We sell low-priced craft and hobby tools and want to add a portable desktop laser engraver for wood, leather, card and dark plastics. Our customers work at a kitchen table and put the machine away afterwards.

1. Engrave with a 3 W blue diode over a field of 80 x 80 mm, at 20 mm/s.
2. Place dots at 400 per inch or finer. A square round the whole field must be true within 0.3 mm.
3. Mark panels larger than the machine, by standing it on them. Also take flat work up to 30 mm thick pushed underneath, and small objects up to 90 mm wide and 50 mm tall. Setting to the height of the work may be manual, but without tools.
4. Everything in place, stay within 200 x 200 mm on the table and 225 mm high, and weigh no more than 1.2 kg.
5. Run from our 12 V, 24 W adapter with its 5.5 x 2.1 mm barrel plug. Data come through a USB type B cable. Jobs must also be started and paused on the machine.
6. Engrave at full power for two hours in a room at 30 °C. Smoke must not foul the moving parts.
7. Survive a hand leaning on the top front edge with 50 N, and a thumb pressing the top just in front of the controls with 30 N.
8. The user sits in front and wants to watch. Whatever stands between eye and work must have an optical density of at least 3 at 450 nm. The beam must go out if the machine is tipped, and one switch must stop everything.
9. We need 30,000 a year. Our own line does final assembly with hand drivers and small presses. It does not solder or crimp.
10. Price sells this product. Where two answers both work, take the cheaper.

The designer's answer:

Positions are in millimetres from the middle of the head at table level, with the front at -y.

**1. What the numbers ask for**

- A 50 N hand on the front edge acts about 165 mm ahead of the rear wall, so the head's mounting sees 50 x 0.165 = 8.2 N m. This sizes the structure; cutting force is nil.
- The diode takes 4.8 V x 2 A = 9.6 W and emits 3 W, which leaves 6.6 W of heat on a moving part.
- 400 dots an inch is a step of 0.064 mm.

**2. The work lies still and the laser moves**

A moving table would need its own length plus 80 mm of travel, and could never mark a panel under the machine. Steered mirrors would be faster, but cost more than this price allows. So two crossed slides carry the laser inside a square head, over an open foot.

**3. An open foot with removable legs**

The stand is one piece of 4 mm aluminium 5052, bent into an L. Its window of 103 x 130 mm leaves 11.5 mm beside the field and 13 mm in front. A moulded foot of the same thickness would be about thirty times softer.

On its pads, the machine holds the focus knob 54.5 mm above the table. Four 39 mm columns raise that to 92 mm and let work in underneath. Fixed tall legs would save parts, but the spot grows with its distance from the lens's focal point, 8.5 mm above the knob's underside: (92 + 8.5) / (54.5 + 8.5) = 1.6 times. The columns therefore come off by hand.

The front pads sit at y = -75, under the foot's front rail, and 50 mm out from the middle, clear of the columns. Pads at y = -56, beside the window, would let the machine tip forward at roughly 20 to 30 N on the top front edge, depending on where the bridge stands. The weight thus holds with at least 20 x 25.5 = 510 N mm there, and with more about y = -75, where 50 N tips with only 50 x 6.5 = 325 N mm. On the columns, at y = -72, it is 50 x 9.5 = 475. That is for a hand near the middle. At a corner, 80 mm out, it presses about 30 mm outside the line through that side's pads, and 50 x 30 = 1500 N mm beats the weight's 9.5 x 57 = 540.

The rails beside the window are the stand's weakest section, together 42 mm wide. With 58 N from hand and weight on the front columns, 126 mm away, stress is 58 x 126 / (42 x 4² / 6) = 65 MPa, well under the alloy's yield of about 190 MPa.

Two horns of the stand reach up inside the shell. Four M4 screws in rows 64 mm apart turn 8.2 N m into about 64 N each. The shell's wall is thickened from 2 to 3.5 mm there.

**4. Screws rather than belts**

A small belt pulley moves about 32 mm a turn. With a cheap 18° stepper that is 1.6 mm a step. A lead of 2 mm gives 0.1 mm a step and 0.05 mm in half steps. At 20 mm/s the screw turns at only 600 rpm.

At 5 mN m the ideal thrust is 2π x 0.005 / 0.002 = 15.7 N. I count on 38 % after friction, which is 6 N. The Y slide, with about 265 g on it, needs roughly 2 N at the screw, including guide friction, leads and home switch.

Each screw runs in two acetal nuts. One is captive; a 2.5 N spring pushes the other away and takes out the backlash. A leaf spring at the screw's tip holds it against the motor with about 6 N. Both preloads exceed the force that normal motion needs in their direction.

**5. Two rods that cannot fight each other**

Each slide has two bronze bushes on one 5 mm rod and a slotted eye on the other, so rod spacing needs no precision. Ball rails would be stiffer than this load needs: all 2.6 N on one Y rod, 129 mm between seats, bends it 0.02 mm.

The screw pulls to one side of the bushes. On Y the offset is 34 mm and the bushes are 38.8 mm apart, so friction takes 2 x 0.15 x 34 / 38.8 = 26 % of the thrust. That is why the Y guide is 45 mm long; X manages with 32 mm. The Y bushes run on the right rod, under the X motor's weight.

**6. A deck between smoke and electronics**

Y rods, Y screw and slider sit on a ribbed deck that closes the electronics from below. The X bridge hangs under it on four posts, through two 10 mm slots. A rear fan blows clean air into the head, against the smoke.

The front posts sit tight in a round and a slotted socket, and two dowels align the bridge's halves. This sets X square to Y.

Nine wires cross to the bridge as ribbons on edge, in a loop of 15 mm radius or more. Three go on to the laser in a loop of 11.3 mm radius.

**7. Cooling and focusing the laser**

The diode is clamped in a brass holder inside a finned aluminium block, 30 mm each way, with a fan above. About 140 cm² of surface at 25 W/m²K gives 6.6 / (0.014 x 25) = 19 K of rise. A thermistor stops the diode's supply at 65 °C.

The lens has a focal length of 8 mm and sits in an M9 x 0.5 barrel. Focusing from 30 to 100 mm under the knob moves it about 1.1 mm, a little over two turns. A spring holds the setting, and the barrel unscrews for cleaning. A motorised height axis would add cost that the brief does not ask for.

**8. Watching the beam**

A loose L of 3 mm green laser-filter acrylic stands on the foot, just outside the front column caps. It covers the front and part of one side. A full enclosure would protect better, and on a large panel the foot already closes all but the 1.5 mm under it. Black ABS sheet, 1 mm thick, is glued over the back window from inside. Left open, that window would let light out behind, and smoke up to the rear fan's intake some 60 mm above.

Before release opaque black sheet must also close the left side and the back part of the right one, with a shielded way out for the smoke. Still to be worked out are the sheet's hold on the foot, a hand's way to the rear column caps, and an outlet that passes smoke but no light. The shield must clip to the foot, come off by hand to reach the knob and the column caps, and work a switch that cuts the laser's supply while it is off. The clip, the switch's place and its lead to the head have to be worked out too.

The tilt sensor cuts the laser's supply directly. The rocker breaks the 12 V line.

**Making it at 30,000 a year**

- Shell and lid: moulded ABS. Side slides form the shell's ports and rear holes.
- Deck, rod caps and bridge: moulded flame-retardant ABS, with cored bosses and drafted ribs.
- Slider, carriage and nuts: moulded acetal. Its rims can be heat-staked over the bushes.
- Keypad: pressed silicone, five keys on one web.
- Stand, drive brackets and thrust springs: stamped and bent.
- Heat sink and focus knob: cut from extrusions.
- Diode holder, diode ring, lens barrel and columns: turned. Column caps: headed.
- Shield: laser-cut and bent hot. Pads and back cover: die-cut.
- Bought: motors with screws, rods, bushes, switches, fans, diode, lens, sockets and fasteners. Boards arrive soldered and leads finished.

**Putting it together**

1. Fit holder, diode, ring and lens into the heat sink.
2. Press the bushes into each slide and stake them with a heated punch. Drop in nuts and spring, run the screw through, then hook the bracket on from below.
3. Stack heat sink, carriage, fan and laser board on four screws. Lower the carriage with its rods into the bridge and close it.
4. Lower the slider into the deck, fit the rod caps, offer the bridge up from below and screw it on from above.
5. Fit board, rocker and fan to the shell, then the deck. Plug in the leads from above; add keypad and lid.
6. Glue back cover and pads to the stand, screw the head to it and set the shield in place.

For service, the head comes off the stand. Four screws from below then release the lid, and the main board's plugs lie under it.

**Check against the brief**

1. Power, field and speed: met by design, with 6 N of thrust against about 2 N.
2. Dots: pitch met, 0.05 mm; the spot's size has to be worked out and measured. Square: to be tested. Play gives (0.14 / 140 + 0.03 / 43.8) x 80 = 0.13 mm; bow and reversal add an estimated 0.11 mm.
3. Work: met. There is 37.5 mm under the pads on columns, and a 50 mm object lies 42 mm from the knob. One 90 mm wide fits the 103 mm window.
4. Size: met as drawn, 175 x 171 x 201 mm with shield, rocker and screw heads; wider foot, side sheets, skirt and smoke outlet must keep within the 200 x 200 too. Mass: 0.97 kg net, about 1.06 kg with columns and shield. Black sheet for the sides, 190 cm² at 1 mm, adds 0.02 kg, and skirt, smoke outlet, switch and wider foot an estimated 0.1 kg: about 1.18 kg, to be weighed.
5. Supply: met, about 17 W of the 24: laser 12 x 1.1 = 13.2, motors 1.6, case fan 1, logic 0.7. Barrel, USB and keys: met.
6. Two hours at 30 °C, and smoke: to be tested.
7. 50 N: met in the stand, and against tipping with the hand near the middle, but **missed at the corners** until pads and columns stand at least 70 mm out, side by side, on a wider foot, still to be laid out; the shell's wall, at an estimated 18 MPa, is to be tested. 30 N on the lid: to be tested.
8. Viewing: met in front when the machine stands on its pads, by the acrylic's specified optical density of 3 or more at 450 nm, which its supplier must certify. **Missed at the sides**, which are partly open, and with the shield off, which nothing senses. **Missed on columns**, where 39 mm under the foot stays open: a pleated skirt of lightproof, flame-retardant cloth with a weighted hem must hang round the foot's edge for good, and drop to the table or onto the work. Whether it closes beside narrow work, and folds flat when the machine stands on its pads, is to be tested. Tilt cut-out: to be tested. Single switch: met.
9. Assembly without soldering or crimping: met, though staking the bushes needs a heated punch in one of the presses, and lens, thermistor, pads, rod pads and back cover need glue. Whether the line can build 30,000 a year has to be worked out from its time per machine.
10. Price: not costed; parts, tools and assembly must be priced before release.

Weak spots I do not accept: the shield is loose and nothing senses it, and the left side and the back part of the right one are open, so everyone in the room needs goggles. A hand leaning on a front corner also tips the machine.

One stays open: the spot is coarser on columns, and the buyer has yet to say whether that will do.

The model that follows has no wider foot, shield clip or switch, side sheets, smoke outlet or skirt yet, and I will not release it without them.

design.py (build123d, millimetres) builds the pieces and their assembly, and ends with product, the parts list, where each made piece names the folder of its shop programs. Its other words: bodies: what moves as one, the first standing still; joins: how the copies of a body hold; joints: a tree, each at 0 in the pose drawn; holds_by: the pair that keeps a setting, or hand, or load; flexible: thin and springy; stops: copies that meet at the end of a range; couples: gears, screws, belts and cables; followers: pushed along until they touch; springs: their two ends; cables: drawn only; order: each copy with the way it comes from, and how far; show: about six seconds of the product at work; set: formed after fitting; comes_out: pulls right out; yearly: how many are made in a year; spec: the ratings, loads, sizes and flows of such a product; drives: what moves each axis; tools: tool points with their payload. Part 1 of 3:

FILE: design.py
"""Portable desktop laser engraver: a 3 W blue diode on two crossed lead-screw slides, 80 x 80 mm field."""

from math import cos, radians, sin, tan

from build123d import *


# Mouldings
WALL = 2
RIB, INSIDE_R = 1.4, 0.8  # ribs, and the round inside the deck's skirt
DRAFT = 0.5  # degrees, on the deep moulded faces
TAPPING_D, PILOT_D, PILOT_DEPTH, CLEAR_D, BOSS_D = 2.9, 2.3, 8.2, 3.3, 6.4  # for ST2.9 screws
COLLAR_H, COLLAR_PLAY = 1.5, 0.4  # collars that locate a boss
LEAD_IN = 0.4  # at the mouths of seats and pockets

# Columns and pads
COLUMN_H, COLUMN_D, FLARE_D, FLARE_H = 39, 8, 10, 5
COLUMN_X, COLUMN_Y = 65, (-72, 62)
STUD_D, STUD_L, STUD_NECK_D, STUD_NECK_L = 4, 9, 3, 2  # M4
CAP_D, CAP_H = 9, 10.5
CAP_THREAD, CAP_DRILL_D, CAP_DRILL = 6.2, 3.3, 7.5
PAD_D, PAD_T = 10, 1.5
PADS = [(-50, -75), (-62, 46), (50, -75), (62, 46)]  # the front ones lie under the foot's front rail, against tipping

# Stand
STAND_W, STAND_T, STAND_FRONT, STAND_R, BEND_R = 145, 4, -80, 8, 7
STAND_EDGE_R = 0.4  # on the cut edges, as tumbled
FOOT_WINDOW_W, FOOT_WINDOW_Y, WINDOW_R = 103, (-70, 60), 6
BACK_WINDOW_W, BACK_WINDOW_V = 82, (9, 57)  # measured up from the end of the bend
BACK_COVER_LAP, BACK_COVER_T = 4, 1  # black sheet over the back window; it ends below the bridge
UPRIGHT_L, HORN_ROOT_V, HORN_X = 140, 75, (36, 58)  # two horns reach up inside the shell; their inner edges at root and tip
STAND_SCREW_X, STAND_SCREW_H, STAND_SCREW_L, M4_CLEAR = 66, (8, 72), 8, 4.5  # heights above the shell's rear edge

# Shield, of laser-safety acrylic: optical density 3 or more at 450 nm
SHIELD_L, SHIELD_WING, SHIELD_H, SHIELD_T, SHIELD_R, SHIELD_BEND_R = 161, 63, 81, 3, 10, 3
SHIELD_X = 72.7  # outer face of the wing

# Shell
HEAD_TOP = COLUMN_H + 162
SHELL_W, SHELL_R, SHELL_H, SHELL_FRONT_H, SHELL_EDGE_R = 167, 6.5, 90, 75, 0.5
SLOPE_Y, SLOPE_R = (-24, 34), 20
SHELL_Z = HEAD_TOP - SHELL_H
PORT_H, JACK_Y, JACK_PORT_W, USB_Y, USB_PORT_W = 11.5, -5.5, 9.5, 11.7, 12.5
ROCKER_Y, ROCKER_Z, ROCKER_PORT = -36, 182, (13.5, 9)
ROCKER_PIVOT, ROCKER_THROW, ROCKER_TAIL, ROCKER_TABS = 0.5, 20, 15, 5  # KCD11
RIM_OPENING = 161.8
WALL_PAD_X, WALL_PAD_T, WALL_PAD_H = (43, 53, 74, 79.5), 1.5, 81  # the rear wall thickens behind each horn and into the corner
PLUG_WINDOWS = [((-66, 66), (-66, -24.8)), ((-66, 66), (40.8, 61)), ((-70, -38.5), (-12, 33))]  # in the plate under the lid
KEYPAD_WINDOWS, PLATE_WINDOW_R = [((-10.5, 28), (-30, 7.3)), ((-28, 10.5), (-7.3, 31.5))], 3
CAPACITOR, CAPACITOR_HOLE = (53.5, -9), 9
DECK_BOSSES, DECK_BOSS_H = [(x, y) for x in (-73, 73) for y in (-73, 71)], 10  # uneven, so the deck fits one way
LID_BOSSES, LID_BOSS_H, CUP_D = [(x, y) for x in (-48, 48) for y in (-73, 68)], 7.5, 10.4
CASE_FAN_Z, VENT_W, VENT_PITCH, VENT_L = 179, 2, 4, (10, 18, 24, 26, 24, 18, 10)
FAN_SCREW_D, FAN_SCREW_CLEAR = 3.9, 4.3  # they cut their thread in the fan's holes

# Lid and keys
LID_W, LID_R, LID_H, LID_GAP = 161.2, 3.7, 4.5, 0.2
LID_STEPS, LID_BLEND = ((156, 2.5, 1.3), (153, 1.5, 2.5)), 0.4  # width, corner radius, depth
LID_RIB_X, LID_RIB_Y, LID_RIB_H, TIP_RECESS = 62, (-45, 55), 3, (4.5, 0.8)
LID_GROOVE, LID_GROOVE_DEPTH, GATE_POST, GATE_POST_D = (158.4, 155.4), 1.5, (0, 48), 2.6
LID_Z = HEAD_TOP - LID_H
FLANGE_Z = LID_Z - LID_GAP - WALL  # its underside
KEY_L, KEY_W, KEY_ROW, KEY_H, KEY_R, KEY_GAP, KEY_PLAY = 16, 9, 14.5, 3.7, 1.6, 0.8, 0.3
KEYS = [(0, 0), (-KEY_L, 0), (KEY_L, 0), (0, -KEY_ROW), (0, KEY_ROW)]
WEB, WEB_T, PEG_D = ((54, 13.6), (20, 44)), 1, 3.5
KEYPAD_FEET, KEY_BOSSES = [(x, y) for x in (-8, 8) for y in (-7.5, 7.5)], [(-14, -12), (14, 12)]
KEY_SWITCH_H, KEY_LIFT = 5, 0.35

# Main board
BOARD_Z, BOARD_T, BOARD_X, BOARD_Y, BOARD_R = 187.2, 1.6, (-40, 80.3), (-26, 42), 2
BOARD_HOLE_X, BOARD_HOLE_Y, BOARD_HOLE_D = (-35, 60), (-21, 37), 3.2
BOARD_HOLES = [(x, y) for x in BOARD_HOLE_X for y in BOARD_HOLE_Y] + KEY_BOSSES
SOCKET_FACE = 81.9  # both sockets reach 1 mm into the wall
JACK, JACK_AXIS = (14.4, 9, 11), 6.5  # DC-005 socket for a 5.5 x 2.1 barrel plug
USB = (16.5, 12, 11)  # USB type B receptacle
JACK_PIN_X, JACK_PINS, JACK_PIN_D = SOCKET_FACE - 13.7, ((0, 0), (6, 0), (3, -4.7)), 1.6
USB_PIN_X, USB_LEGS, USB_LEG_D = SOCKET_FACE - 15, ((4.7, -6), (4.7, 6)), 2.3
PH_PITCH, PH_H, PH_BACK, PH_MOUTH, PH_DEPTH, PH_PLUG_OUT = 2, 4.8, 1.35, 6.25, 4.5, 2.3  # JST PH
Y_SWITCH_X = -22  # the Y home switch stands in line with its header
HEADERS = {  # ways, middle of the mouth, the way it faces in degrees from +x
    "laser": (3, (BOARD_X[0], 26), 180), "X motor": (4, (BOARD_X[0], 14.5), 180), "X home": (2, (BOARD_X[0], 4), 180),
    "Y motor": (4, (32, BOARD_Y[0]), -90), "Y home": (2, (Y_SWITCH_X, BOARD_Y[0]), -90), "rocker": (2, (44, BOARD_Y[0]), -90),
    "case fan": (2, (14, BOARD_Y[1]), 90)}

# Axes: the beam's place, and each slide's travel from there
FIELD, FIELD_Y, BEAM_X = 80, -17, 8
HOMING, OVERTRAVEL = 2.6, (3, 1)  # beyond the field: the longest run to a home switch, and the hard stops at the home end and the far end
X_FIELD, Y_FIELD = ((middle - FIELD / 2, middle + FIELD / 2) for middle in (-BEAM_X, FIELD_Y))
X_RANGE, Y_RANGE = ((home - HOMING, far) for home, far in (X_FIELD, Y_FIELD))
X_STOPS, Y_STOPS = ((home - OVERTRAVEL[0], far + OVERTRAVEL[1]) for home, far in (X_FIELD, Y_FIELD))

# Guides
ROD_D, X_ROD_L, Y_ROD_L, ROD_END_PLAY = 5, 124, 138, 0.5
BUSH_D, BUSH_L, BUSH_SEAT_D, BUSH_PLAY = 7, 5, 6.92, 0.03
LIP_D, LIP_T = 5.9, 0.6  # heat-staked over each bush once it is pressed in
X_GUIDE_L, Y_GUIDE_L, GUIDE_R, GUIDE_BORE = 32, 45, 5, 6
EYE, EYE_SLOT = (4, 9.2, 9.5), (6.2, 5.2)
X_SPAN, Y_SPAN = (FIELD + sum(OVERTRAVEL) + length for length in (X_GUIDE_L, Y_GUIDE_L))  # between the rod seats, which are the hard stops
SEAT_T, SEAT_HALF_W, SEAT_HORN = 1.8, 3.7, 1
ROD_PAD_W, ROD_PAD_T, ROD_PAD_R, ROD_PAD_SQUEEZE = 4, 1.5, 0.8, 0.35  # rubber that holds each rod's end down in its seat with about 5 N
ROD_PAD_OUT, ROD_PAD_BACK = 2.3, ROD_D / 2 + ROD_PAD_T - ROD_PAD_SQUEEZE  # beyond the seat's face, and above the rod's axis

# Screw drive, the same on both axes, measured along the screw from the motor's face
MOTOR_D, MOTOR_L, MOTOR_PILOT_D, MOTOR_HOLES, MOTOR_PLUG, MOTOR_WINDOW_W = 25, 14, 6, 18, (-17, 7.4), 15
SCREW_D, SCREW_PITCH, SCREW_STARTS, SCREW_THREAD, JOURNAL_D = 4, 1, 2, (2.5, 104.5), 2.5
SCREW_LEAD = SCREW_PITCH * SCREW_STARTS
BRACKET_L, BRACKET_W, BRACKET_T, BRACKET_R, BRACKET_DROP, BRACKET_FLANGE_H = 108.5, 10, 1.5, 1.5, 10, 11
BRACKET_SLOT, BRACKET_TIP_H, BRACKET_TIP_R, TIP_BUSH_D, M2_CLEAR = 4.4, 4, 3, 4, 2.2
BRACKET_SCREWS, BRACKET_PEGS, BRACKET_PEG_D, THREAD_COLLAR_H = (15, 90), (24, 78), 3, 1
THRUST_T, THRUST_W, THRUST_R, THRUST_HOLE = 0.2, 8, 1.25, 4.2
THRUST_H, THRUST_LEGS = 4.8, (3.5, 2)  # its bend above the axis, and the ends of its inner and outer leg below it
SCREW_ENDS = (0.5 - MOTOR_L, BRACKET_L - BRACKET_T + 2 * THRUST_R)  # both domed: one bears in the motor, the other on the thrust spring
PAD_H, BRACKET_SCREW_D, BRACKET_CLEAR, SINK_D, SINK_BELOW = 1, 2.5, 2.9, 5.6, 0.1  # seat of the bracket, and its ISO 10642 M2.5 screws
SCREW_H = WALL + PAD_H + BRACKET_DROP  # above the underside of deck or tub
NUT_W, NUT_T, NUT_PLAY, NUT_SIDE_PLAY, POCKET_BORE = 8, 4, 0.2, 0.3, 4.8
NUT_SPRING_D, SPRING_WIRE, NUT_SPRING_L, NUT_SPRING_FREE = 6.5, 0.5, 4.5, 7
NUT_START = 2  # where the nut pocket begins at the hard stop by the motor
MIDDLE_WALL = RIB + NUT_T + NUT_SPRING_FREE + NUT_PLAY  # along the pocket; the room before it takes the floating nut and the free spring
POCKET_L = MIDDLE_WALL + 2 * RIB + NUT_T + NUT_PLAY
NUT_SEAT = 0.07  # draft of the middle wall, taken up by nut and spring
NUT_SPRING, CAPTIVE_NUT = MIDDLE_WALL - NUT_SEAT - NUT_SPRING_L, MIDDLE_WALL + RIB + NUT_SEAT

# Home switch, to the sizes of the D2F-L3
SWITCH, SWITCH_HOLES, SWITCH_HOLE_X, SWITCH_PINS, SWITCH_PIN_X, SWITCH_PIN_H = (6.5, 12.8, 5.8), 6.5, -5, 5.08, -7.9, 9.3
LEVER_PIVOT, LEVER_L, LEVER_W, LEVER_T, LEVER_BUMP, LEVER_FREE = (-0.6, -5.2), 10.2, 4, 0.3, 1.3, 20
SWITCH_SCREW_D, SWITCH_BOSS_D, SWITCH_PILOT_D, SWITCH_PILOT_DEPTH = 2, 4.4, 1.6, 5
SWITCH_GAP = 1.9  # from its face to the slide at the hard stop; it trips at 3.5 +- 1.2, always between the field's end and the stop

# Bridge
BRIDGE_Y, BRIDGE_Z, TUB_L, TUB_CHAMFER, TUB_R, TUB_DRAFT = 35, 112, 139, 9, 3, 1.5
TUB_W, TUB_H = 35, 37
TUB_GAP, SHUT_OFF = ((49.5, 4), (57.6, 20)), 5  # opening in front: half width and height at its sill and its knee, and its upper sides in degrees
EARS, EAR_D, EAR_H = [(x, y) for x in (-66.4, 66.4) for y in (-14.3, 14.3)], 6.2, 9
DOWELS, DOWEL_D, DOWEL_PLAY, DOWEL_TAB_D = [(x, -9.3) for x in (-70, 70)], 2.4, 0.14, 4.4  # they set the tub square to the top
X_ROD_Y, X_ROD_Z = 10, 31
TOP_L, TOP_RIB_Y, TOP_RIB_H, SWITCH_BOSS_H, PLUG_HOLE = 147, (-11, 10), 6, 2.5, 11
POST_X, POST_Y, POST_D = 20, (-8, 10), 7.1
TOP_Z = BRIDGE_Z + TUB_H
X_POCKET, STRIKER_X = 0.7, -13.7  # on the carriage, from the beam: where the nut pocket begins, and the face that works the home switch
X_GUIDE_AT = -BEAM_X - sum(X_STOPS) / 2
X_MOTOR_X = BEAM_X + X_STOPS[1] + X_POCKET + NUT_START
X_SWITCH_X = BEAM_X + X_STOPS[0] + STRIKER_X - SWITCH_GAP

# Deck and slider
DECK_Z, DECK_W, DECK_R, SKIRT_H = 159, 161.2, 4, 9
DECK_SLOT_W, DECK_SLOT_Y, TOWER_D, TOWER_BORE, TOWER_PLAY = 10, (-48, 75), 10.8, 7.2, 1
DECK_RIB_X, DECK_RIB_Y, DECK_RIB_H, DECK_RIB_END = (13.5, 34, 57), (-40, 3, 46), 6, 72
HORN_NOTCH_X, HORN_NOTCH_Y = (43.5, 73.5), 76.4
Y_ROD_X, Y_ROD_Z, SLIDER_Y, SLIDER_FRONT = 34, 17, 20, -17  # the master rod is the right one, under the X motor's weight
Y_ROD_MID = SLIDER_Y + sum(Y_STOPS) / 2
Y_MOTOR_Y, Y_SWITCH_Y = (SLIDER_Y + Y_STOPS[0] + SLIDER_FRONT - gap for gap in (NUT_START, SWITCH_GAP))
Y_SWITCH_Z = 10
ROD_CAP_AT, ROD_CAP_W, ROD_CAP_L = Y_ROD_L / 2 + 3.6, 9, 7.7
SLIDER_Z = DECK_Z + Y_ROD_Z + GUIDE_R  # its top face
SLIDER_TONGUE, SLIDER_WING, SLIDER_RIB_Y, SLIDER_RIB_H, DRIVER_HOLE = (28.8, 25), (-5.5, -47.5), 13, (3.5, 5, 8.5), 6
SLIDER_STRUT = ((1, -29.8), (4.6, -23.2))  # from the eye to the nearest post
POST_H = SLIDER_Z - WALL - TOP_Z
SOCKET_H, SOCKET_FIT, SOCKET_SLOT = 2.5, 0.02, 0.8  # the front posts sit tight in a round and a slotted socket, which sets X square to Y

# Leads
WIRE, PROBE_WIRE, LEAD_R, TURN_R = 1.1, 0.6, 5, 3.6
GRIP_L, GRIP_T, GRIP_PINCH, GRIP_OVER = 4, 2, 0.12, 0.6  # cheeks that squeeze each ribbon so much, and reach so far above it
RIBBONS = (3, 2, 2, 2)  # wires for the laser, the X motor's two phases and X home; fine-stranded silicone ribbons that roll on edge
RIBBON_H = max(RIBBONS) * WIRE
LOOP_Z, LOOP_X, LOOP_Y = SLIDER_Z + 0.1, (-76, -42.5), -20.5  # Y loop: its lower edge, its fixed and its moving run, and where they turn at R15 or more
DECK_GRIP_Y, SLIDER_GRIP_Y, RAIL_DROP, RAIL_END = -3.5, 11.5, 0.6, -10
X_LOOP_X, X_LOOP_Y, X_LOOP_Z, TOP_GRIP_X, CARRIAGE_GRIP_X = 49.5, 22.6, 155.4, 4, 24  # the laser's loop, which turns at R11.3
DROP_Y = (17.2, 33.6, 36.2, 38.8)  # where each ribbon goes down through the deck's left slot
LEAD_WINDOW, LEAD_NOTCH = (7, 12), ((32, 40.5), -16)  # in the slider: the laser's plug passes the window, and the other leads are laid into the notch

# Laser
SINK_Z, SINK_W, SINK_SLOTS, SINK_PITCH, SINK_SLOT_W = 104, 30, 10, 2.3, 1.2
SINK_H, SINK_DEPTHS, SINK_BORE = 30, (1.2, 4.6, 6, 6.5, 6.8), 12  # slot depths from the corner inward
STACK_D, STACK_THREAD, STACK_DRILL_D, STACK_DRILL, STACK_CLEAR = 2.5, 7.8, 2.05, 9.2, 2.9  # M2.5
SET_SCREW_D, SET_SCREW_L, SET_SCREW_Z = 3, 8, 13.5
HOLDER_D, HOLDER_FLANGE_D, HOLDER_FLANGE_H = 11.97, 14, 1.5  # it slides into the heat sink with thermal paste
LENS_THREAD_D, LENS_PITCH, HOLDER_THREAD, HOLDER_CORE_D, SPRING_SEAT = 9, 0.5, 9, 8.5, 11  # M9 x 0.5
DIODE_D, DIODE_Z, DIODE_SEAT_H, BEAM_BORE, WIRE_BORE = 9, 16, 1, 7, 9.5  # 9 mm can
DIODE_FLANGE_H, DIODE_SEAT_D, DIODE_PINS, DIODE_PIN_H = 1.5, 9.05, 2.54, 6.5
DIODE_RING_D, DIODE_RING_L, DIODE_RING_KEY, NOSE_D, NOSE_H = 10, 12, 5, 8.6, 2  # M10 x 0.5, turned by a hollow key
DIODE_PIN_D, DIODE_SOCKET_D, DIODE_SOCKET_L = 0.6, 4.8, 12.5  # the socket goes on through the tightened ring
PROBE, PROBE_D, PROBE_L = (-6.3, 6.3), 1.9, 10  # thermistor in the heat sink's top
RING_THREAD_Z = DIODE_Z + DIODE_FLANGE_H + NOSE_H - 2 * LENS_PITCH  # where the holder's thread ends
KNOB_D, KNOB_H, KNOB_TOP, FLUTES, FLUTE_DEPTH, KNOB_CHAMFER = 15, 9, 101, 44, 0.3, 0.4
NECK_D, NECK_H = 10, 2
KNOB_BORE, KNOB_BORE_H, KNOB_HOLE, KNOB_FIT = 8, 6.5, 6, 0.03  # on the barrel's knurled spigot
SPIGOT_H, RELIEF_D, RELIEF_H, BARREL_H, BARREL_BORE = 6, 8.2, 1.1, 9.5, 5.5
LENS_D, LENS_H, LENS_SEAT_D, LENS_SEAT_H, FOCUS_SPRING_D = 6.35, 3, 6.4, 3.5, 8
FOCUS_SPRING_L = SINK_Z + SPRING_SEAT - KNOB_TOP - BARREL_H
# The lens is sharp 30 mm under the knob at -275 degrees, and 100 mm under it at +550; it screws right out for cleaning.
FOCUS_RANGE = tuple((SINK_Z - KNOB_TOP - h) / LENS_PITCH * 360 for h in (BARREL_H + 0.5, NECK_H))
EDGE = 0.3  # chamfers of turned pieces

# Carriage and what stands on it
CARRIAGE_Z, RING_H, RING_WINDOW, RING_BOSS_D, WIRE_NOTCH = SINK_Z + SINK_H, 6, 26.4, 6.6, ((-2, 8), 4.2)
NECK_HALF, NECK_RIB_END, STRIKER_Y, STRIKER_H, GRIP_ARM_W = 13, 23.5, (BRIDGE_Y, BRIDGE_Y + 7), 7, 8
FAN_W, FAN_H, FAN_HOLES, FAN_HOLE_D, SPACER_H, LASER_BOARD_T = 30, 7, 24, 3.2, 4, 1.2  # 30 mm fan
FAN_CORNERS = [(x * FAN_HOLES / 2, y * FAN_HOLES / 2) for x in (-1, 1) for y in (-1, 1)]
LASER_BOARD_Z = CARRIAGE_Z + RING_H + FAN_H + SPACER_H
LASER_PLUG_Z = LASER_BOARD_Z + LASER_BOARD_T + PH_H / 2
LASER_HEADERS = {"supply": (3, (-FAN_W / 2, 0), 180), "diode": (4, (FAN_W / 2, -3.5), 0), "fan": (2, (FAN_W / 2, 5.5), 0)}  # no two take the same plug

LEAN = tan(radians(DRAFT))
UP = (Align.CENTER, Align.CENTER, Align.MIN)
CUT = Mode.SUBTRACT

# The upright leans with the shell's rear wall, and lies flat on its inside.
BEND_OUT = BEND_R + STAND_T
BEND_Y = SHELL_W / 2 - WALL + (SHELL_Z - COLUMN_H - BEND_OUT) * LEAN - BEND_OUT / cos(radians(DRAFT))
UPRIGHT = Plane((0, BEND_Y + BEND_OUT * cos(radians(DRAFT)), BEND_OUT * (1 + sin(radians(DRAFT)))), (1, 0, 0), (0, -1, -LEAN))
STAND_TAPS = [(x, SHELL_Z - COLUMN_H - UPRIGHT.origin.Z + h) for x in (-STAND_SCREW_X, STAND_SCREW_X) for h in STAND_SCREW_H]
HORN = [(STAND_W / 2, UPRIGHT_L, STAND_R), (HORN_X[1], UPRIGHT_L, STAND_R / 2), (HORN_X[0], HORN_ROOT_V, STAND_R)]  # corners and their radii
UPRIGHT_TOP = HORN + [(-x, v, r) for x, v, r in reversed(HORN)]
COLUMNS = [(x, y) for x in (-COLUMN_X, COLUMN_X) for y in COLUMN_Y]


def rise(sketch, height, draft=DRAFT, mode=Mode.ADD):
    """A level sketch drawn up, or down if height is negative; it narrows by the draft as it goes."""
    extrude([face if face.normal_at().Z * height > 0 else -face for face in sketch.faces()], abs(height), taper=draft, mode=mode)


def rounds(points, z, d, height, draft=DRAFT, mode=Mode.ADD):
    """Round bosses or holes that are d across at level z."""
    turn = (0 if height > 0 else 180, 0, 0)
    with Locations([(x, y, z) for x, y in points]):
        if draft:
            Cone(d / 2, d / 2 - abs(height) * tan(radians(draft)), abs(height), rotation=turn, align=UP, mode=mode)
        else:
            Cylinder(d / 2, abs(height), rotation=turn, align=UP, mode=mode)


def pilots(points, z, depth, d=PILOT_D):
    """Cored holes for tapping screws, d across at half their depth."""
    rounds(points, z, d + abs(depth) * LEAN, depth, mode=CUT)


def lead_in(points, z, d, way):
    """Chamfers the mouths, at level z, of bores that go up (1) or down (-1) from there."""
    rounds(points, z, d + 2 * LEAD_IN, way * 2 * LEAD_IN, 45, CUT)


def block(xs, ys, z, height, draft=DRAFT, mode=Mode.ADD, r=0):
    """A rib, pad or pocket that spans xs and ys at level z."""
    with BuildSketch(Plane.XY.offset(z)) as outline:
        with Locations((sum(xs) / 2, sum(ys) / 2)):
            w, h = abs(xs[1] - xs[0]), abs(ys[1] - ys[0])
            RectangleRounded(w, h, r) if r else Rectangle(w, h)
    rise(outline.sketch, height, draft, mode)


def span(middle, width):
    return middle - width / 2, middle + width / 2


def turned(points):
    """A round piece from its half section (radius, height)."""
    with BuildSketch(Plane.XZ) as section:
        Polygon(*points, align=None)
    revolve(section.sketch, Axis.Z)


def notch(plane, d, length, depth, slope=3):
    """A U-shaped notch with sloping sides: its round bottom is centred on the plane's origin, and it opens along the plane's y."""
    r, a = d / 2, radians(slope)
    foot = (r * cos(a), -r * sin(a))
    top = foot[0] + (depth - foot[1]) * tan(a)
    with BuildSketch(plane) as section:
        with BuildLine():
            Polyline(foot, (top, depth), (-top, depth), (-foot[0], foot[1]))
            ThreePointArc((-foot[0], foot[1]), (0, -r), foot)
        make_face()
    extrude(section.sketch, length / 2, both=True, mode=CUT)


def along_x(x, y, z, up=1):
    return Plane((x, y, z), (0, up, 0), (1, 0, 0))


def along_y(x, y, z):
    return Plane((x, y, z), (1, 0, 0), (0, -1, 0))


# ---------------------------------------------------------------- stand

def make_stand():
    with BuildPart() as stand:
        with BuildSketch() as foot:
            with Locations((0, STAND_FRONT)):
                Rectangle(STAND_W, BEND_Y - STAND_FRONT, align=(Align.CENTER, Align.MIN))
            fillet(foot.vertices().group_by(Axis.Y)[0], STAND_R)
            with Locations((0, sum(FOOT_WINDOW_Y) / 2)):
                RectangleRounded(FOOT_WINDOW_W, FOOT_WINDOW_Y[1] - FOOT_WINDOW_Y[0], WINDOW_R, mode=CUT)
        extrude(amount=STAND_T)
        with BuildSketch(along_y(0, BEND_Y, STAND_T / 2)):
            Rectangle(STAND_W, STAND_T)
        revolve(axis=Axis((0, BEND_Y, BEND_OUT), (1, 0, 0)), revolution_arc=90 + DRAFT)
        with BuildSketch(UPRIGHT) as upright:
            Polygon((-STAND_W / 2, 0), (STAND_W / 2, 0), *[(x, v) for x, v, _ in UPRIGHT_TOP], align=None)
            for x, v, r in UPRIGHT_TOP:
                fillet(upright.vertices().sort_by_distance((x, v, 0))[0], r)
            with Locations((0, sum(BACK_WINDOW_V) / 2)):
                RectangleRounded(BACK_WINDOW_W, BACK_WINDOW_V[1] - BACK_WINDOW_V[0], WINDOW_R, mode=CUT)
        extrude(amount=STAND_T)
        cut_edges = stand.edges().filter_by(lambda edge: round(edge.length, 2) not in (STAND_T, STAND_W))
        fillet(cut_edges, STAND_EDGE_R)
        rounds(COLUMNS, 0, M4_CLEAR, STAND_T, 0, CUT)
        with BuildSketch(UPRIGHT):
            with Locations(STAND_TAPS):
                Circle(STUD_D / 2)  # M4
        extrude(amount=STAND_T, mode=CUT)
    return stand.part


def make_column():
    r, stud, neck, top = COLUMN_D / 2, STUD_D / 2, STUD_NECK_D / 2, COLUMN_H + STUD_L
    with BuildPart() as column:
        turned([(0, 0), (FLARE_D / 2, 0), (FLARE_D / 2, 0.5), (r, FLARE_H), (r, COLUMN_H), (neck, COLUMN_H), (neck, COLUMN_H + STUD_NECK_L),
                (stud, COLUMN_H + STUD_NECK_L), (stud, top - 0.5), (stud - 0.5, top), (0, top)])
    return column.part


def make_column_cap():
    point = CAP_DRILL_D / 2 / tan(radians(59))
    with BuildPart() as cap:
        with BuildSketch(Plane.XZ):
            with BuildLine():
                Polyline((0, CAP_H), (0, CAP_DRILL + point), (CAP_DRILL_D / 2, CAP_DRILL), (CAP_DRILL_D / 2, CAP_THREAD), (STUD_D / 2, CAP_THREAD),
                         (STUD_D / 2, 0), (CAP_D / 2, 0), (CAP_D / 2, CAP_H - CAP_D / 2))
                RadiusArc((0, CAP_H), (CAP_D / 2, CAP_H - CAP_D / 2), CAP_D / 2)
            make_face()
        revolve(axis=Axis.Z)
    return cap.part


def make_pad():
    with BuildPart() as pad:
        Cylinder(PAD_D / 2, PAD_T, align=UP)
    return pad.part


def make_back_cover():
    w, h = BACK_WINDOW_W + 2 * BACK_COVER_LAP, BACK_WINDOW_V[1] - BACK_WINDOW_V[0] + 2 * BACK_COVER_LAP
    with BuildPart() as cover:
        block(span(0, w), span(0, h), 0, BACK_COVER_T, 0, r=WINDOW_R + BACK_COVER_LAP)
    return cover.part


def make_shield():
    """An L that stands on its edge; the origin is its outer corner."""
    out = SHIELD_BEND_R + SHIELD_T
    with BuildPart() as shield:
        with BuildSketch():
            with BuildLine():
                FilletPolyline((-SHIELD_L, 0), (0, 0), (0, SHIELD_WING), radius=out)
                FilletPolyline((-SHIELD_L, SHIELD_T), (-SHIELD_T, SHIELD_T), (-SHIELD_T, SHIELD_WING), radius=SHIELD_BEND_R)
                Line((-SHIELD_L, 0), (-SHIELD_L, SHIELD_T))
                Line((0, SHIELD_WING), (-SHIELD_T, SHIELD_WING))
            make_face()
        extrude(amount=SHIELD_H, dir=(0, 0, 1))
        fillet(shield.edges().filter_by(Axis.Y).group_by(Axis.X)[0] + shield.edges().filter_by(Axis.X).group_by(Axis.Y)[-1], SHIELD_R)
    return shield.part


# ---------------------------------------------------------------- head

def under_shell(reach=SHELL_W, below=1):
    """Side view of what lies under the shell's sloping lower edge."""
    step = SHELL_H - SHELL_FRONT_H
    with BuildSketch(Plane.YZ) as side:
        with BuildLine():
            FilletPolyline((-reach, step), (SLOPE_Y[0], step), (SLOPE_Y[1], 0), (reach, 0), radius=SLOPE_R)
            Polyline((reach, 0), (reach, -below), (-reach, -below), (-reach, step))
        make_face()
    return side.sketch


def right_ports():
    """Openings for the rocker, the power socket and the USB socket."""
    socket_z = BOARD_Z - JACK[2] / 2 - SHELL_Z
    with BuildSketch(Plane.YZ.offset(SHELL_W / 2 - WALL - 1.5)) as ports:
        with Locations((ROCKER_Y, ROCKER_Z - SHELL_Z)):
            Rectangle(*ROCKER_PORT)
        for y, w in ((JACK_Y, JACK_PORT_W), (USB_Y, USB_PORT_W)):
            with Locations((y, socket_z)):
                Rectangle(w, PORT_H)
    return ports.sketch


def rear_ports():
    """Holes for the stand's and the fan's screws, and the fan's vents"""
    with BuildSketch(Plane.XZ.offset(-(SHELL_W / 2 - WALL - 1.5))) as ports:
        with Locations([(x, h) for x in (-STAND_SCREW_X, STAND_SCREW_X) for h in STAND_SCREW_H]):
            Circle(M4_CLEAR / 2)
        with Locations((0, CASE_FAN_Z - SHELL_Z)):
            with Locations(FAN_CORNERS):
                Circle(FAN_SCREW_CLEAR / 2)
            for k, length in enumerate(VENT_L):
                with Locations(((k - len(VENT_L) // 2) * VENT_PITCH, 0)):
                    SlotOverall(length, VENT_W, rotation=90)
    return ports.sketch


def make_shell():
    flange, inner, rear = FLANGE_Z - SHELL_Z, span(0, SHELL_W - 2 * WALL), SHELL_W / 2
    cup_floor, board = LID_Z - LID_BOSS_H - SHELL_Z, BOARD_Z + BOARD_T - SHELL_Z
    with BuildPart() as shell:
        block(span(0, SHELL_W), span(0, SHELL_W), 0, SHELL_H, r=SHELL_R)
        fillet(shell.edges().group_by(Axis.Z)[-1], SHELL_EDGE_R)
        with BuildSketch() as pads:
            outside = zip(WALL_PAD_X, (rear - WALL_PAD_T, rear + WALL_PAD_T, rear + WALL_PAD_T, rear - 0.7))
            Polygon((WALL_PAD_X[0], rear - SHELL_R), (WALL_PAD_X[-1], rear - SHELL_R), *reversed(list(outside)), align=None)
            fillet(pads.vertices().group_by(Axis.Y)[-1], SHELL_R)
            mirror(about=Plane.YZ)
        rise(pads.sketch, WALL_PAD_H)
        block(inner, inner, 0, flange, mode=CUT, r=SHELL_R - WALL)
        block(span(0, RIM_OPENING), span(0, RIM_OPENING), SHELL_H, flange + WALL - SHELL_H, 1, CUT, r=LID_R + 0.3)
        extrude(under_shell(), SHELL_W, both=True, mode=CUT)
        extrude(right_ports(), 2 * WALL, dir=(1, 0, 0), mode=CUT)
        extrude(rear_ports(), 2 * WALL + WALL_PAD_T, dir=(0, 1, 0), mode=CUT)
        # The plate under the lid carries the main board, whose plugs are reached through its windows while the lid is off
        for xs, ys in PLUG_WINDOWS + KEYPAD_WINDOWS:
            block(xs, ys, flange, WALL, 3, CUT, r=PLATE_WINDOW_R)
        rounds([CAPACITOR], flange, CAPACITOR_HOLE, WALL, 3, CUT)
        for y in BOARD_HOLE_Y:
            block((inner[0], BOARD_HOLE_X[0]), span(y, RIB), flange, board + 0.3 - flange)
        rounds(BOARD_HOLES, flange, BOSS_D, board - flange)
        pilots(BOARD_HOLES, board, flange + WALL - board)
        # Bosses for the deck, and cups for the lid's bosses
        rounds(DECK_BOSSES, flange, BOSS_D, -DECK_BOSS_H)
        pilots(DECK_BOSSES, flange - DECK_BOSS_H, DECK_BOSS_H)
        rounds(LID_BOSSES, flange, CUP_D, cup_floor - WALL - flange)
        rounds(LID_BOSSES, flange + WALL, BOSS_D + COLLAR_PLAY, cup_floor - flange - WALL, mode=CUT)
        lead_in(LID_BOSSES, flange + WALL, BOSS_D + COLLAR_PLAY, -1)
        rounds(LID_BOSSES, cup_floor, CLEAR_D, -WALL, 0, CUT)
    return shell.part


def key_outlines(z, grow=0):
    with BuildSketch(Plane.XY.offset(z)) as keys:
        SlotOverall(3 * KEY_L + 2 * grow, KEY_W + 2 * grow)
        with Locations(KEYS[3:]):
            SlotOverall(KEY_L + 2 * grow, KEY_W + 2 * grow)
    return keys.sketch


def make_lid():
    with BuildPart() as lid:
        block(span(0, LID_W), span(0, LID_W), 0, LID_H, 1, r=LID_R)
        for w, r, depth in LID_STEPS:
            block(span(0, w), span(0, w), LID_H, -depth, 3, CUT, r=r)
        rim, step = (lid.faces().filter_by(Plane.XY).sort_by(Axis.Z)[k] for k in (-1, -2))
        fillet(rim.edges() + step.inner_wires()[0].edges(), LID_BLEND)
        rise(key_outlines(0, KEY_PLAY), WALL, 0, CUT)
        # A groove that cores the rim, a post for the gate, ribs, bosses for the shell, and room for the tips of the board's screws
        with BuildSketch():
            RectangleRounded(LID_GROOVE[0], LID_GROOVE[0], 3)
            RectangleRounded(LID_GROOVE[1], LID_GROOVE[1], 1.5, mode=CUT)
        extrude(amount=LID_GROOVE_DEPTH, mode=CUT)
        rounds([GATE_POST], 0, GATE_POST_D, -LID_BOSS_H, 1)
        for y in LID_RIB_Y:
            block(span(0, 2 * LID_RIB_X), span(y, RIB - 0.2), 0, -LID_RIB_H)
        rounds(LID_BOSSES, 0, BOSS_D, -LID_BOSS_H)
        pilots(LID_BOSSES, -LID_BOSS_H, PILOT_DEPTH)
        rounds(BOARD_HOLES, 0, *TIP_RECESS, 30, CUT)
    return lid.part


def make_keypad():
    """Five keys on one web; the origin lies on the lid's underside."""
    to_board = LID_Z - BOARD_Z - BOARD_T - WEB_T
    with BuildPart() as keypad:
        rise(key_outlines(0), KEY_H, 1)
        fillet(keypad.edges().group_by(Axis.Z)[-1], KEY_R)
        for x in (-KEY_L / 2, KEY_L / 2):
            block(span(x, KEY_GAP), span(0, 2 * KEY_W), KEY_H, -KEY_H, 0, CUT)
        # Web, plungers and feet
        for w, h in WEB:
            block(span(0, w), span(0, h), 0, -WEB_T, 0, r=PLATE_WINDOW_R)
        rounds(KEYS, -WEB_T, PEG_D, KEY_SWITCH_H + KEY_LIFT - to_board, 2)
        rounds(KEYPAD_FEET, -WEB_T, PEG_D, -to_board, 2)
    return keypad.part


def make_main_board():
    with BuildPart() as board:
        block(BOARD_X, BOARD_Y, 0, BOARD_T, 0, r=BOARD_R)
        rounds(BOARD_HOLES, 0, BOARD_HOLE_D, BOARD_T, 0, CUT)
        rounds([(JACK_PIN_X + x, JACK_Y + y) for x, y in JACK_PINS], 0, JACK_PIN_D, BOARD_T, 0, CUT)
        rounds([(USB_PIN_X + x, USB_Y + y) for x, y in USB_LEGS], 0, USB_LEG_D, BOARD_T, 0, CUT)
    return board.part


# ---------------------------------------------------------------- stage

def drive_seat(place):
    """Two pads with pegs on a floor, and countersunk holes from below, for the drive bracket at place; its motor lies in a window."""
    at = lambda u: tuple((place * Pos(u, 0)).position)[:2]
    with BuildSketch() as window:
        with Locations(place * Pos(-MOTOR_L / 2, 0)):
            RectangleRounded(MOTOR_L + 0.6, MOTOR_WINDOW_W, 2)
    rise(window.sketch, WALL, 0, CUT)
    for screw, peg in zip(BRACKET_SCREWS, BRACKET_PEGS):
        with BuildSketch(Plane.XY.offset(WALL)) as pad:
            with Locations(at((screw + peg) / 2)):
                SlotCenterToCenter(abs(peg - screw), BRACKET_W, rotation=place.orientation.Z)
        rise(pad.sketch, PAD_H, 3)
        rounds([at(peg)], WALL + PAD_H, BRACKET_PEG_D - 0.25, BRACKET_T + 0.5, 2)
        mouth = SINK_D + 2 * SINK_BELOW
        rounds([at(screw)], 0, mouth, (mouth - BRACKET_CLEAR) / 2, 45, CUT)
        rounds([at(screw)], 0, BRACKET_CLEAR, WALL + PAD_H, 0, CUT)


def cored_boss(points, height, d, pilot=PILOT_D, depth=PILOT_DEPTH):
    """Tall bosses on a floor: a pilot hole from above meets a wider core from below."""
    rounds(points, WALL, d, height - WALL)
    pilots(points, height, -depth, pilot)
    rounds(points, 0, d - 2.6, height - depth, mode=CUT)


def grip(place, ribbons, z, seat, way=1):
    """Two round-ended cheeks on level z, for ribbons that run on edge along place's x; a web carries them at level seat."""
    gap = ribbons * (WIRE - GRIP_PINCH) - 2 * (abs(seat - z) + RIBBON_H / 2) * LEAN
    with BuildSketch(Plane.XY.offset(z)) as cheeks:
        with Locations(place), GridLocations(0, gap + GRIP_T, 1, 2):
            SlotOverall(GRIP_L, GRIP_T)
    rise(cheeks.sketch, seat - z + way * (RIBBON_H + GRIP_OVER))
    if seat != z:
        with BuildSketch(Plane.XY.offset(z)) as web:
            with Locations(place):
                Rectangle(max(RIB, GRIP_L - gap), gap + GRIP_T)
        rise(web.sketch, seat - z)


ROD_CAPS = [(x, Y_ROD_MID + way * ROD_CAP_AT) for way in (-1, 1) for x in (-Y_ROD_X, Y_ROD_X)]
Y_SWITCH_SCREWS = [(x, Y_SWITCH_Y + SWITCH_HOLE_X) for x in span(Y_SWITCH_X, SWITCH_HOLES)]
TOWER_H = FLANGE_Z - DECK_BOSS_H - DECK_Z
TUBE_H = LID_Z - LID_BOSS_H - WALL - 0.5 - DECK_Z


def make_deck():
    """The stage's frame, which also closes the room for the electronics from below."""
    inner = span(0, DECK_W - 2 * WALL)
    with BuildPart() as deck:
        block(span(0, DECK_W), span(0, DECK_W), WALL, -WALL - SKIRT_H, r=DECK_R)
        block(inner, inner, -SKIRT_H, SKIRT_H, mode=CUT, r=DECK_R - WALL)
        fillet(deck.edges().group_by(Axis.Z)[-2], INSIDE_R)
        for side in (-1, 1):
            for x in DECK_RIB_X:
                ends = span(Y_ROD_MID, 2 * ROD_CAP_AT) if x == Y_ROD_X else span(0, 2 * DECK_RIB_END)
                block(span(side * x, RIB), ends, WALL, DECK_RIB_H)
            for y in DECK_RIB_Y:
                block((side * Y_ROD_X, side * (DECK_W / 2 - WALL)), span(y, RIB), WALL, DECK_RIB_H)
            block(span(side * POST_X, DECK_SLOT_W), DECK_SLOT_Y, 0, WALL, 3, CUT, r=4)
            block([side * x for x in HORN_NOTCH_X], (HORN_NOTCH_Y, DECK_W), -SKIRT_H, SKIRT_H + WALL, mode=CUT, r=1)
        # Tubes that lead the lid's screws and their driver up to the shell's cups
        rounds(LID_BOSSES, WALL, TOWER_D, TUBE_H - WALL)
        rounds(LID_BOSSES, 0, TOWER_BORE, TUBE_H, mode=CUT)
        # Towers that reach up to the shell's bosses
        rounds(DECK_BOSSES, WALL, TOWER_D, TOWER_H + COLLAR_H - WALL)
        rounds(DECK_BOSSES, TOWER_H + COLLAR_H, BOSS_D + TOWER_PLAY, -COLLAR_H, 3, CUT)
        lead_in(DECK_BOSSES, TOWER_H + COLLAR_H, BOSS_D + TOWER_PLAY, -1)
        rounds(DECK_BOSSES, 0, TOWER_BORE, TOWER_H - WALL, mode=CUT)
        rounds(DECK_BOSSES, TOWER_H, TAPPING_D + TOWER_PLAY, -WALL, 0, CUT)
        # Rod seats, and the bosses that stop the rods' ends and carry their caps
        for x, y in ROD_CAPS:
            seat = Y_ROD_MID + (Y_SPAN + SEAT_T) / 2 * (1 if y > 0 else -1)
            block(span(x, 2 * SEAT_HALF_W + 1), span(seat, SEAT_T), WALL, Y_ROD_Z + SEAT_HORN - WALL)
            notch(along_y(x, seat, Y_ROD_Z), ROD_D, SEAT_T, SEAT_HORN)
            block(span(x, RIB), (seat, y), WALL, Y_ROD_Z - ROD_D / 2 - 0.5 - WALL)  # backs the seat against a knock of the slide
        cored_boss(ROD_CAPS, Y_ROD_Z + ROD_PAD_BACK, BOSS_D + 0.2)
        cored_boss(Y_SWITCH_SCREWS, Y_SWITCH_Z, SWITCH_BOSS_D, SWITCH_PILOT_D, SWITCH_PILOT_DEPTH)
        drive_seat(Location((0, Y_MOTOR_Y), 90))
        # Fixed end of the Y loop, and a rail under its bend
        grip(Location((LOOP_X[0], DECK_GRIP_Y), 90), len(RIBBONS), WALL, LOOP_Z - DECK_Z)
        block(span(-DECK_RIB_X[2], RIB), (-DECK_RIB_END, RAIL_END), WALL, LOOP_Z - RAIL_DROP - DECK_Z - WALL)
    return deck.part


def make_rod_cap():
    """Presses a Y rod into its seat through a rod pad; two cheeks straddle the rod, which lies along +x."""
    with BuildPart() as cap:
        with BuildSketch() as plan:
            with Locations((-ROD_CAP_W / 2, 0)):
                Rectangle(ROD_CAP_L + ROD_CAP_W / 2, ROD_CAP_W, align=(Align.MIN, Align.CENTER))
            fillet(plan.vertices().group_by(Axis.X)[0], ROD_CAP_W / 2 - 0.5)
        rise(plan.sketch, WALL, 1)
        for side in (-1, 1):
            block((3.4, 5.8), (side * (ROD_D / 2 + 0.15), side * (ROD_CAP_W / 2 - 0.3)), 0, -ROD_PAD_BACK - 0.5, 1)
        rounds([(0, 0)], 0, CLEAR_D, WALL, 0, CUT)
    return cap.part


def make_rod_pad():
    with BuildPart() as pad:
        block(span(0, ROD_PAD_W), span(0, ROD_PAD_W), 0, ROD_PAD_T, 0, r=ROD_PAD_R)
    return pad.part


def guide_bores(master, second, z, length, at=0):
    """The two bush seats with their lips, and the slotted eye, of a slide that runs along x; z is the rods' level."""
    seat, bore, lip = BUSH_SEAT_D / 2, GUIDE_BORE / 2, length / 2 - LIP_T
    waist = bore - (lip - BUSH_L) * LEAN
    half = [(length / 2, 0), (length / 2, LIP_D / 2), (lip, LIP_D / 2), (lip, seat), (lip - BUSH_L, seat), (lip - BUSH_L, bore)]
    with BuildPart(mode=Mode.PRIVATE) as bores:
        with BuildSketch(Plane((at, master, z))):
            Polygon(*half, (0, waist), *[(-x, r) for x, r in reversed(half)], align=None)
        revolve(axis=Axis((at, master, z), (1, 0, 0)))
        with BuildSketch(along_x(at, second, z)):
            SlotOverall(*EYE_SLOT)
        extrude(amount=EYE[0] / 2, both=True)
    return bores.part


def guides(master, second, z, length, at=0):
    """On a plate whose far face lies GUIDE_R from the rods' level z: the tunnel for the master rod's bushes and the eye for the second rod."""
    a = radians(2)
    shoulder = (GUIDE_R * cos(a), GUIDE_R * sin(a))
    foot = shoulder[0] + (GUIDE_R - WALL + shoulder[1]) * tan(a)
    with BuildSketch(along_x(at, master, z)) as section:
        with BuildLine():
            Polyline(shoulder, (foot, WALL - GUIDE_R), (-foot, WALL - GUIDE_R), (-shoulder[0], shoulder[1]))
            ThreePointArc((-shoulder[0], shoulder[1]), (0, GUIDE_R), shoulder)
        make_face()
    extrude(section.sketch, length / 2, both=True)
    block(span(at, EYE[0]), span(second, EYE[1]), z - GUIDE_R + WALL, EYE[2] - WALL, 1)


def nut_pocket(start, way, y, plate, axis):
    """An open pocket that reaches from the plate past the screw's axis. From x = start on: a wall, the floating nut and its spring, a wall, the captive nut, a wall.
    Nuts and free spring drop in first, onto a rib that lines them up; the screw then runs through them, and is pushed 2.5 mm against the spring as it starts in the captive nut."""
    out = 1 if axis > plate else -1
    lip = axis + out * NUT_W / 2
    depth, u = lip - plate, lambda a, b: (start + way * a, start + way * b)
    room, thick = NUT_W + NUT_SIDE_PLAY, abs(depth) * LEAN
    block(u(0, POCKET_L), span(y, room + 2 * (RIB + thick)), plate, depth)
    for a, b in ((RIB, MIDDLE_WALL), (MIDDLE_WALL + RIB, POCKET_L - RIB)):
        block(u(a, b), span(y, room), lip, -depth, mode=CUT)
        block(u(a - EDGE, b + EDGE), span(y, room + 2 * EDGE), lip, -out * 3 * EDGE, 25, CUT)
    block(u(RIB / 2, POCKET_L - RIB / 2), span(y, RIB), plate, depth - out * room)
    with BuildSketch(along_x(start, y, axis)) as bore:
        Circle(POCKET_BORE / 2)
    extrude(bore.sketch, way * POCKET_L, mode=CUT)


POSTS = [(x, y) for x in (-POST_X, POST_X) for y in POST_Y]
SLIDER_POSTS = [(BRIDGE_Y + y - SLIDER_Y, x) for x, y in POSTS]
SLIDER_GUIDE = (Y_ROD_X, -Y_ROD_X, GUIDE_R, Y_GUIDE_L)
SLIDER_POCKET = (SLIDER_FRONT, 1, 0, WALL, SLIDER_Z - DECK_Z - SCREW_H)


def post_sockets(z, d):
    """A round for the bridge's left front post, and a slot for the right one."""
    with BuildSketch(Plane.XY.offset(z)) as sockets:
        with Locations(SLIDER_POSTS[0]):
            Circle(d / 2)
        with Locations(SLIDER_POSTS[2]):
            SlotCenterToCenter(SOCKET_SLOT, d, rotation=90)
    return sockets.sketch


def make_slider():
    """The Y slide, upside down as it lies in its mould: x runs along the rods, z from its top face downward."""
    half, front, (inner, edge) = Y_GUIDE_L / 2, SLIDER_FRONT, span(Y_ROD_X, 2 * GUIDE_R + 1)
    (near, far), floor = [y - SLIDER_Y for y in LEAD_NOTCH[0]], LEAD_NOTCH[1]
    (tongue, wide), (wing, tip), (low, middle, high) = SLIDER_TONGUE, SLIDER_WING, SLIDER_RIB_H
    bore = POST_D - 2 * (POST_H - WALL - SOCKET_H) * LEAN - SOCKET_FIT
    with BuildPart() as slider:
        with BuildSketch() as plan:
            Polygon((front, tip), (wing, tip), (wing, -edge), (EYE[0], -edge), (near, -inner), (near, floor), (far, floor), (far, -wide), (tongue, -wide), (tongue, wide),
                    (half, inner), (half, edge), (-half, edge), (-half, inner), (front, inner), align=None)
            fillet([corner for corner in plan.vertices() if abs(corner.Y - floor) < 0.01], 2)
        rise(plan.sketch, WALL, 0)
        guides(*SLIDER_GUIDE)
        nut_pocket(*SLIDER_POCKET)
        # Ribs; the front one is low where the motor's screws are driven, and its left part works the home switch
        for side in (-1, 1):
            block((front, front + RIB), (side * (NUT_W / 2 + 1), side * (SLIDER_RIB_Y + 1)), WALL, low)
            block((front, front + RIB), (side * (SLIDER_RIB_Y - 1), side * (inner + 1)), WALL, high)
            block((front + RIB / 2, tongue - 1), span(side * SLIDER_RIB_Y, RIB), WALL, middle)
        with BuildSketch(Plane.XY.offset(WALL)) as strut:
            SlotArc(Edge.make_line(*SLIDER_STRUT), RIB)
        rise(strut.sketch, SOCKET_H - 0.3, 1)
        add(guide_bores(*SLIDER_GUIDE), mode=CUT)
        rise(post_sockets(WALL, bore + 2 * RIB), SOCKET_H, 3)
        rise(post_sockets(WALL + SOCKET_H, bore), -SOCKET_H, mode=CUT)
        rise(post_sockets(WALL + SOCKET_H, bore + 2 * LEAD_IN), -2 * LEAD_IN, 45, CUT)
        rounds(SLIDER_POSTS, 0, CLEAR_D, WALL, 0, CUT)
        rounds([(FAN_HOLES / 2 - SLIDER_Y, POST_X)], 0, DRIVER_HOLE, WALL, 0, CUT)  # over the deck's slot, for the laser's rear screws
        # The window for the laser's lead, and the moving end of the Y loop
        block(span(DROP_Y[0] - SLIDER_Y, LEAD_WINDOW[0]), span(-POST_X - 1, LEAD_WINDOW[1]), 0, WALL, 0, CUT, r=1.5)
        grip(Pos(SLIDER_GRIP_Y - SLIDER_Y, LOOP_X[1]), len(RIBBONS), 0, 0, -1)
    return slider.part


def tub_outline(inset):
    with BuildSketch(Plane.XY.offset(TUB_H)) as plan:
        Rectangle(TUB_L - 2 * inset, TUB_W - 2 * inset)
        chamfer(plan.vertices(), TUB_CHAMFER - 2 * inset * tan(radians(22.5)))
        fillet(plan.vertices(), TUB_R - inset)
    return plan.sketch


def tub_gap():
    """Front view of the opening through which the carriage reaches the laser."""
    half, knee = TUB_GAP[1]
    side = [*TUB_GAP, (half + (TUB_H - knee) * tan(radians(SHUT_OFF)), TUB_H)]
    with BuildSketch(along_y(0, -TUB_W / 2 + WALL + 1.2, 0)) as gap:
        Polygon(*side, *[(-x, z) for x, z in reversed(side)], align=None)
    return gap.sketch


def make_bridge_tub():
    with BuildPart() as tub:
        rise(tub_outline(0), -TUB_H, TUB_DRAFT)
        with BuildSketch(Plane.XY.offset(TUB_H)) as ears:
            for x, y in EARS:
                SlotCenterPoint((x - (1 if x > 0 else -1), y - (1 if y > 0 else -1)), (x, y), EAR_D)
        rise(ears.sketch, -EAR_H)
        with BuildSketch(Plane.XY.offset(TUB_H)) as tabs:
            for x, y in DOWELS:
                SlotCenterPoint((x - (1.5 if x > 0 else -1.5), y), (x, y), DOWEL_TAB_D)
        rise(tabs.sketch, -WALL, 3)
        rise(tub_outline(WALL), WALL - TUB_H, TUB_DRAFT, CUT)
        rounds(DOWELS, TUB_H, DOWEL_D, WALL)
        rounds(DOWELS, TUB_H + WALL, DOWEL_D - 2 * WALL * LEAN, LEAD_IN, 45)
        pilots(EARS, TUB_H, -EAR_H)
        extrude(tub_gap(), 2 * WALL, dir=(0, -1, 0), mode=CUT)
        for x in span(0, X_SPAN + SEAT_T):
            for side in (-1, 1):
                block(span(x, SEAT_T), (side * (X_ROD_Y - SEAT_HALF_W), side * (TUB_W / 2 - WALL + 0.6)), WALL, X_ROD_Z + SEAT_HORN - WALL)
                notch(along_x(x, side * X_ROD_Y, X_ROD_Z), ROD_D, SEAT_T, SEAT_HORN)
        drive_seat(Location((X_MOTOR_X, 0), 180))
    return tub.part


X_SWITCH_SCREWS = [(X_SWITCH_X + SWITCH_HOLE_X, y) for y in span(0, SWITCH_HOLES)]
X_ROD_PADS = [(x, y) for x in span(0, X_SPAN + 2 * ROD_PAD_OUT) for y in (-X_ROD_Y, X_ROD_Y)]

def make_bridge_top():
    with BuildPart() as top:
        block(span(0, TOP_L), span(0, TUB_W), 0, WALL, 1, r=3)
        for y in TOP_RIB_Y:
            block(span(0, X_SPAN), span(y, RIB), WALL, TOP_RIB_H)
        cored_boss(POSTS, POST_H, POST_D)
        rounds(EARS, 0, CLEAR_D, WALL, 0, CUT)
        with BuildSketch() as dowel_holes:
            with Locations(DOWELS[0]):
                Circle((DOWEL_D + DOWEL_PLAY) / 2)
            with Locations(DOWELS[1]):
                SlotCenterToCenter(SOCKET_SLOT, DOWEL_D + DOWEL_PLAY)
        rise(dowel_holes.sketch, WALL, 0, CUT)
        # Over each rod's end: a cored foot for its pad, and a sloping stop
        foot, drop, stop = ROD_PAD_W + 0.4, X_ROD_Z + ROD_PAD_BACK - TUB_H, X_ROD_L / 2 + ROD_END_PLAY
        for x, y in X_ROD_PADS:
            end, side = (1 if v > 0 else -1 for v in (x, y))
            block((x - end * foot / 2, end * (stop + RIB / 2)), span(y, foot), 0, drop)
            block((end * stop, end * (stop + SEAT_T)), (y - side * 2.8, y + side * 0.3), 0, X_ROD_Z - 1 - TUB_H, 2)
        rounds(X_ROD_PADS, 0, foot - WALL, WALL, 0, CUT)
        rounds(X_SWITCH_SCREWS, WALL, SWITCH_BOSS_D, SWITCH_BOSS_H)
        pilots(X_SWITCH_SCREWS, 0, WALL + SWITCH_BOSS_H, SWITCH_PILOT_D)
        # An open notch for the switch's pins and lead, a hole that the motor lead's plug passes, and the fixed end of the laser's loop
        block((-TOP_L, X_SWITCH_X + SWITCH_PIN_X + 0.6), span(0, SWITCH[1]), 0, WALL, 0, CUT, r=0.5)
        block(span(X_MOTOR_X - MOTOR_PLUG[0], PLUG_HOLE), span(0, PLUG_HOLE), 0, WALL, 0, CUT, r=1)
        grip(Pos(TOP_GRIP_X, X_LOOP_Y - BRIDGE_Y), 1, WALL, X_LOOP_Z - RIBBON_H / 2 - TOP_Z)
    return top.part


CARRIAGE_GUIDE = (*span(BRIDGE_Y, 2 * X_ROD_Y), BRIDGE_Z + X_ROD_Z - CARRIAGE_Z, X_GUIDE_L, X_GUIDE_AT)
CARRIAGE_POCKET = (X_POCKET, -1, BRIDGE_Y, RING_H - WALL, BRIDGE_Z + SCREW_H - CARRIAGE_Z)


def make_carriage():
    """The X slide, and the ring between heat sink and fan; the origin is on the beam, under the ring."""
    plate, (master, second) = RING_H - WALL, CARRIAGE_GUIDE[:2]
    with BuildPart() as carriage:
        block(span(0, SINK_W), span(0, SINK_W), RING_H, -RING_H, r=1)
        block(span(0, 2 * NECK_HALF), (SINK_W / 2 - 1, master), RING_H, -WALL, 0)
        block(span(X_GUIDE_AT, X_GUIDE_L), (master - GUIDE_R - 0.2, second + EYE[1] / 2), RING_H, -WALL, 0)
        block((X_POCKET - POCKET_L, 0), span(BRIDGE_Y, NUT_W + 3.7), RING_H, -WALL, 0)
        for x in span(0, 2 * NECK_HALF - RIB):
            block(span(x, RIB), (SINK_W / 2 - 1, NECK_RIB_END), plate, 0.5 - plate)
        with BuildSketch() as window:
            Rectangle(RING_WINDOW, RING_WINDOW)
            with Locations(FAN_CORNERS):
                Circle(RING_BOSS_D / 2, mode=CUT)
        rise(window.sketch, RING_H, mode=CUT)
        rounds(FAN_CORNERS, 0, STACK_CLEAR, RING_H, 0, CUT)
        block((-SINK_W, 2 - RING_WINDOW / 2), WIRE_NOTCH[0], 0, WIRE_NOTCH[1], 3, CUT)
        guides(*CARRIAGE_GUIDE)
        block(span(X_GUIDE_AT, RIB), (master + GUIDE_R - 1, second - EYE[1] / 2 + 1), RING_H, 3.5)
        block((STRIKER_X, STRIKER_X + RIB), STRIKER_Y, RING_H, STRIKER_H)
        block((SINK_W / 2 - 1, CARRIAGE_GRIP_X + GRIP_L / 2 + 0.5), span(0, GRIP_ARM_W), RING_H, -WALL, 0)
        grip(Pos(CARRIAGE_GRIP_X, 0), 1, RING_H, X_LOOP_Z - RIBBON_H / 2 - CARRIAGE_Z)
        add(guide_bores(*CARRIAGE_GUIDE), mode=CUT)
        nut_pocket(*CARRIAGE_POCKET)
    return carriage.part
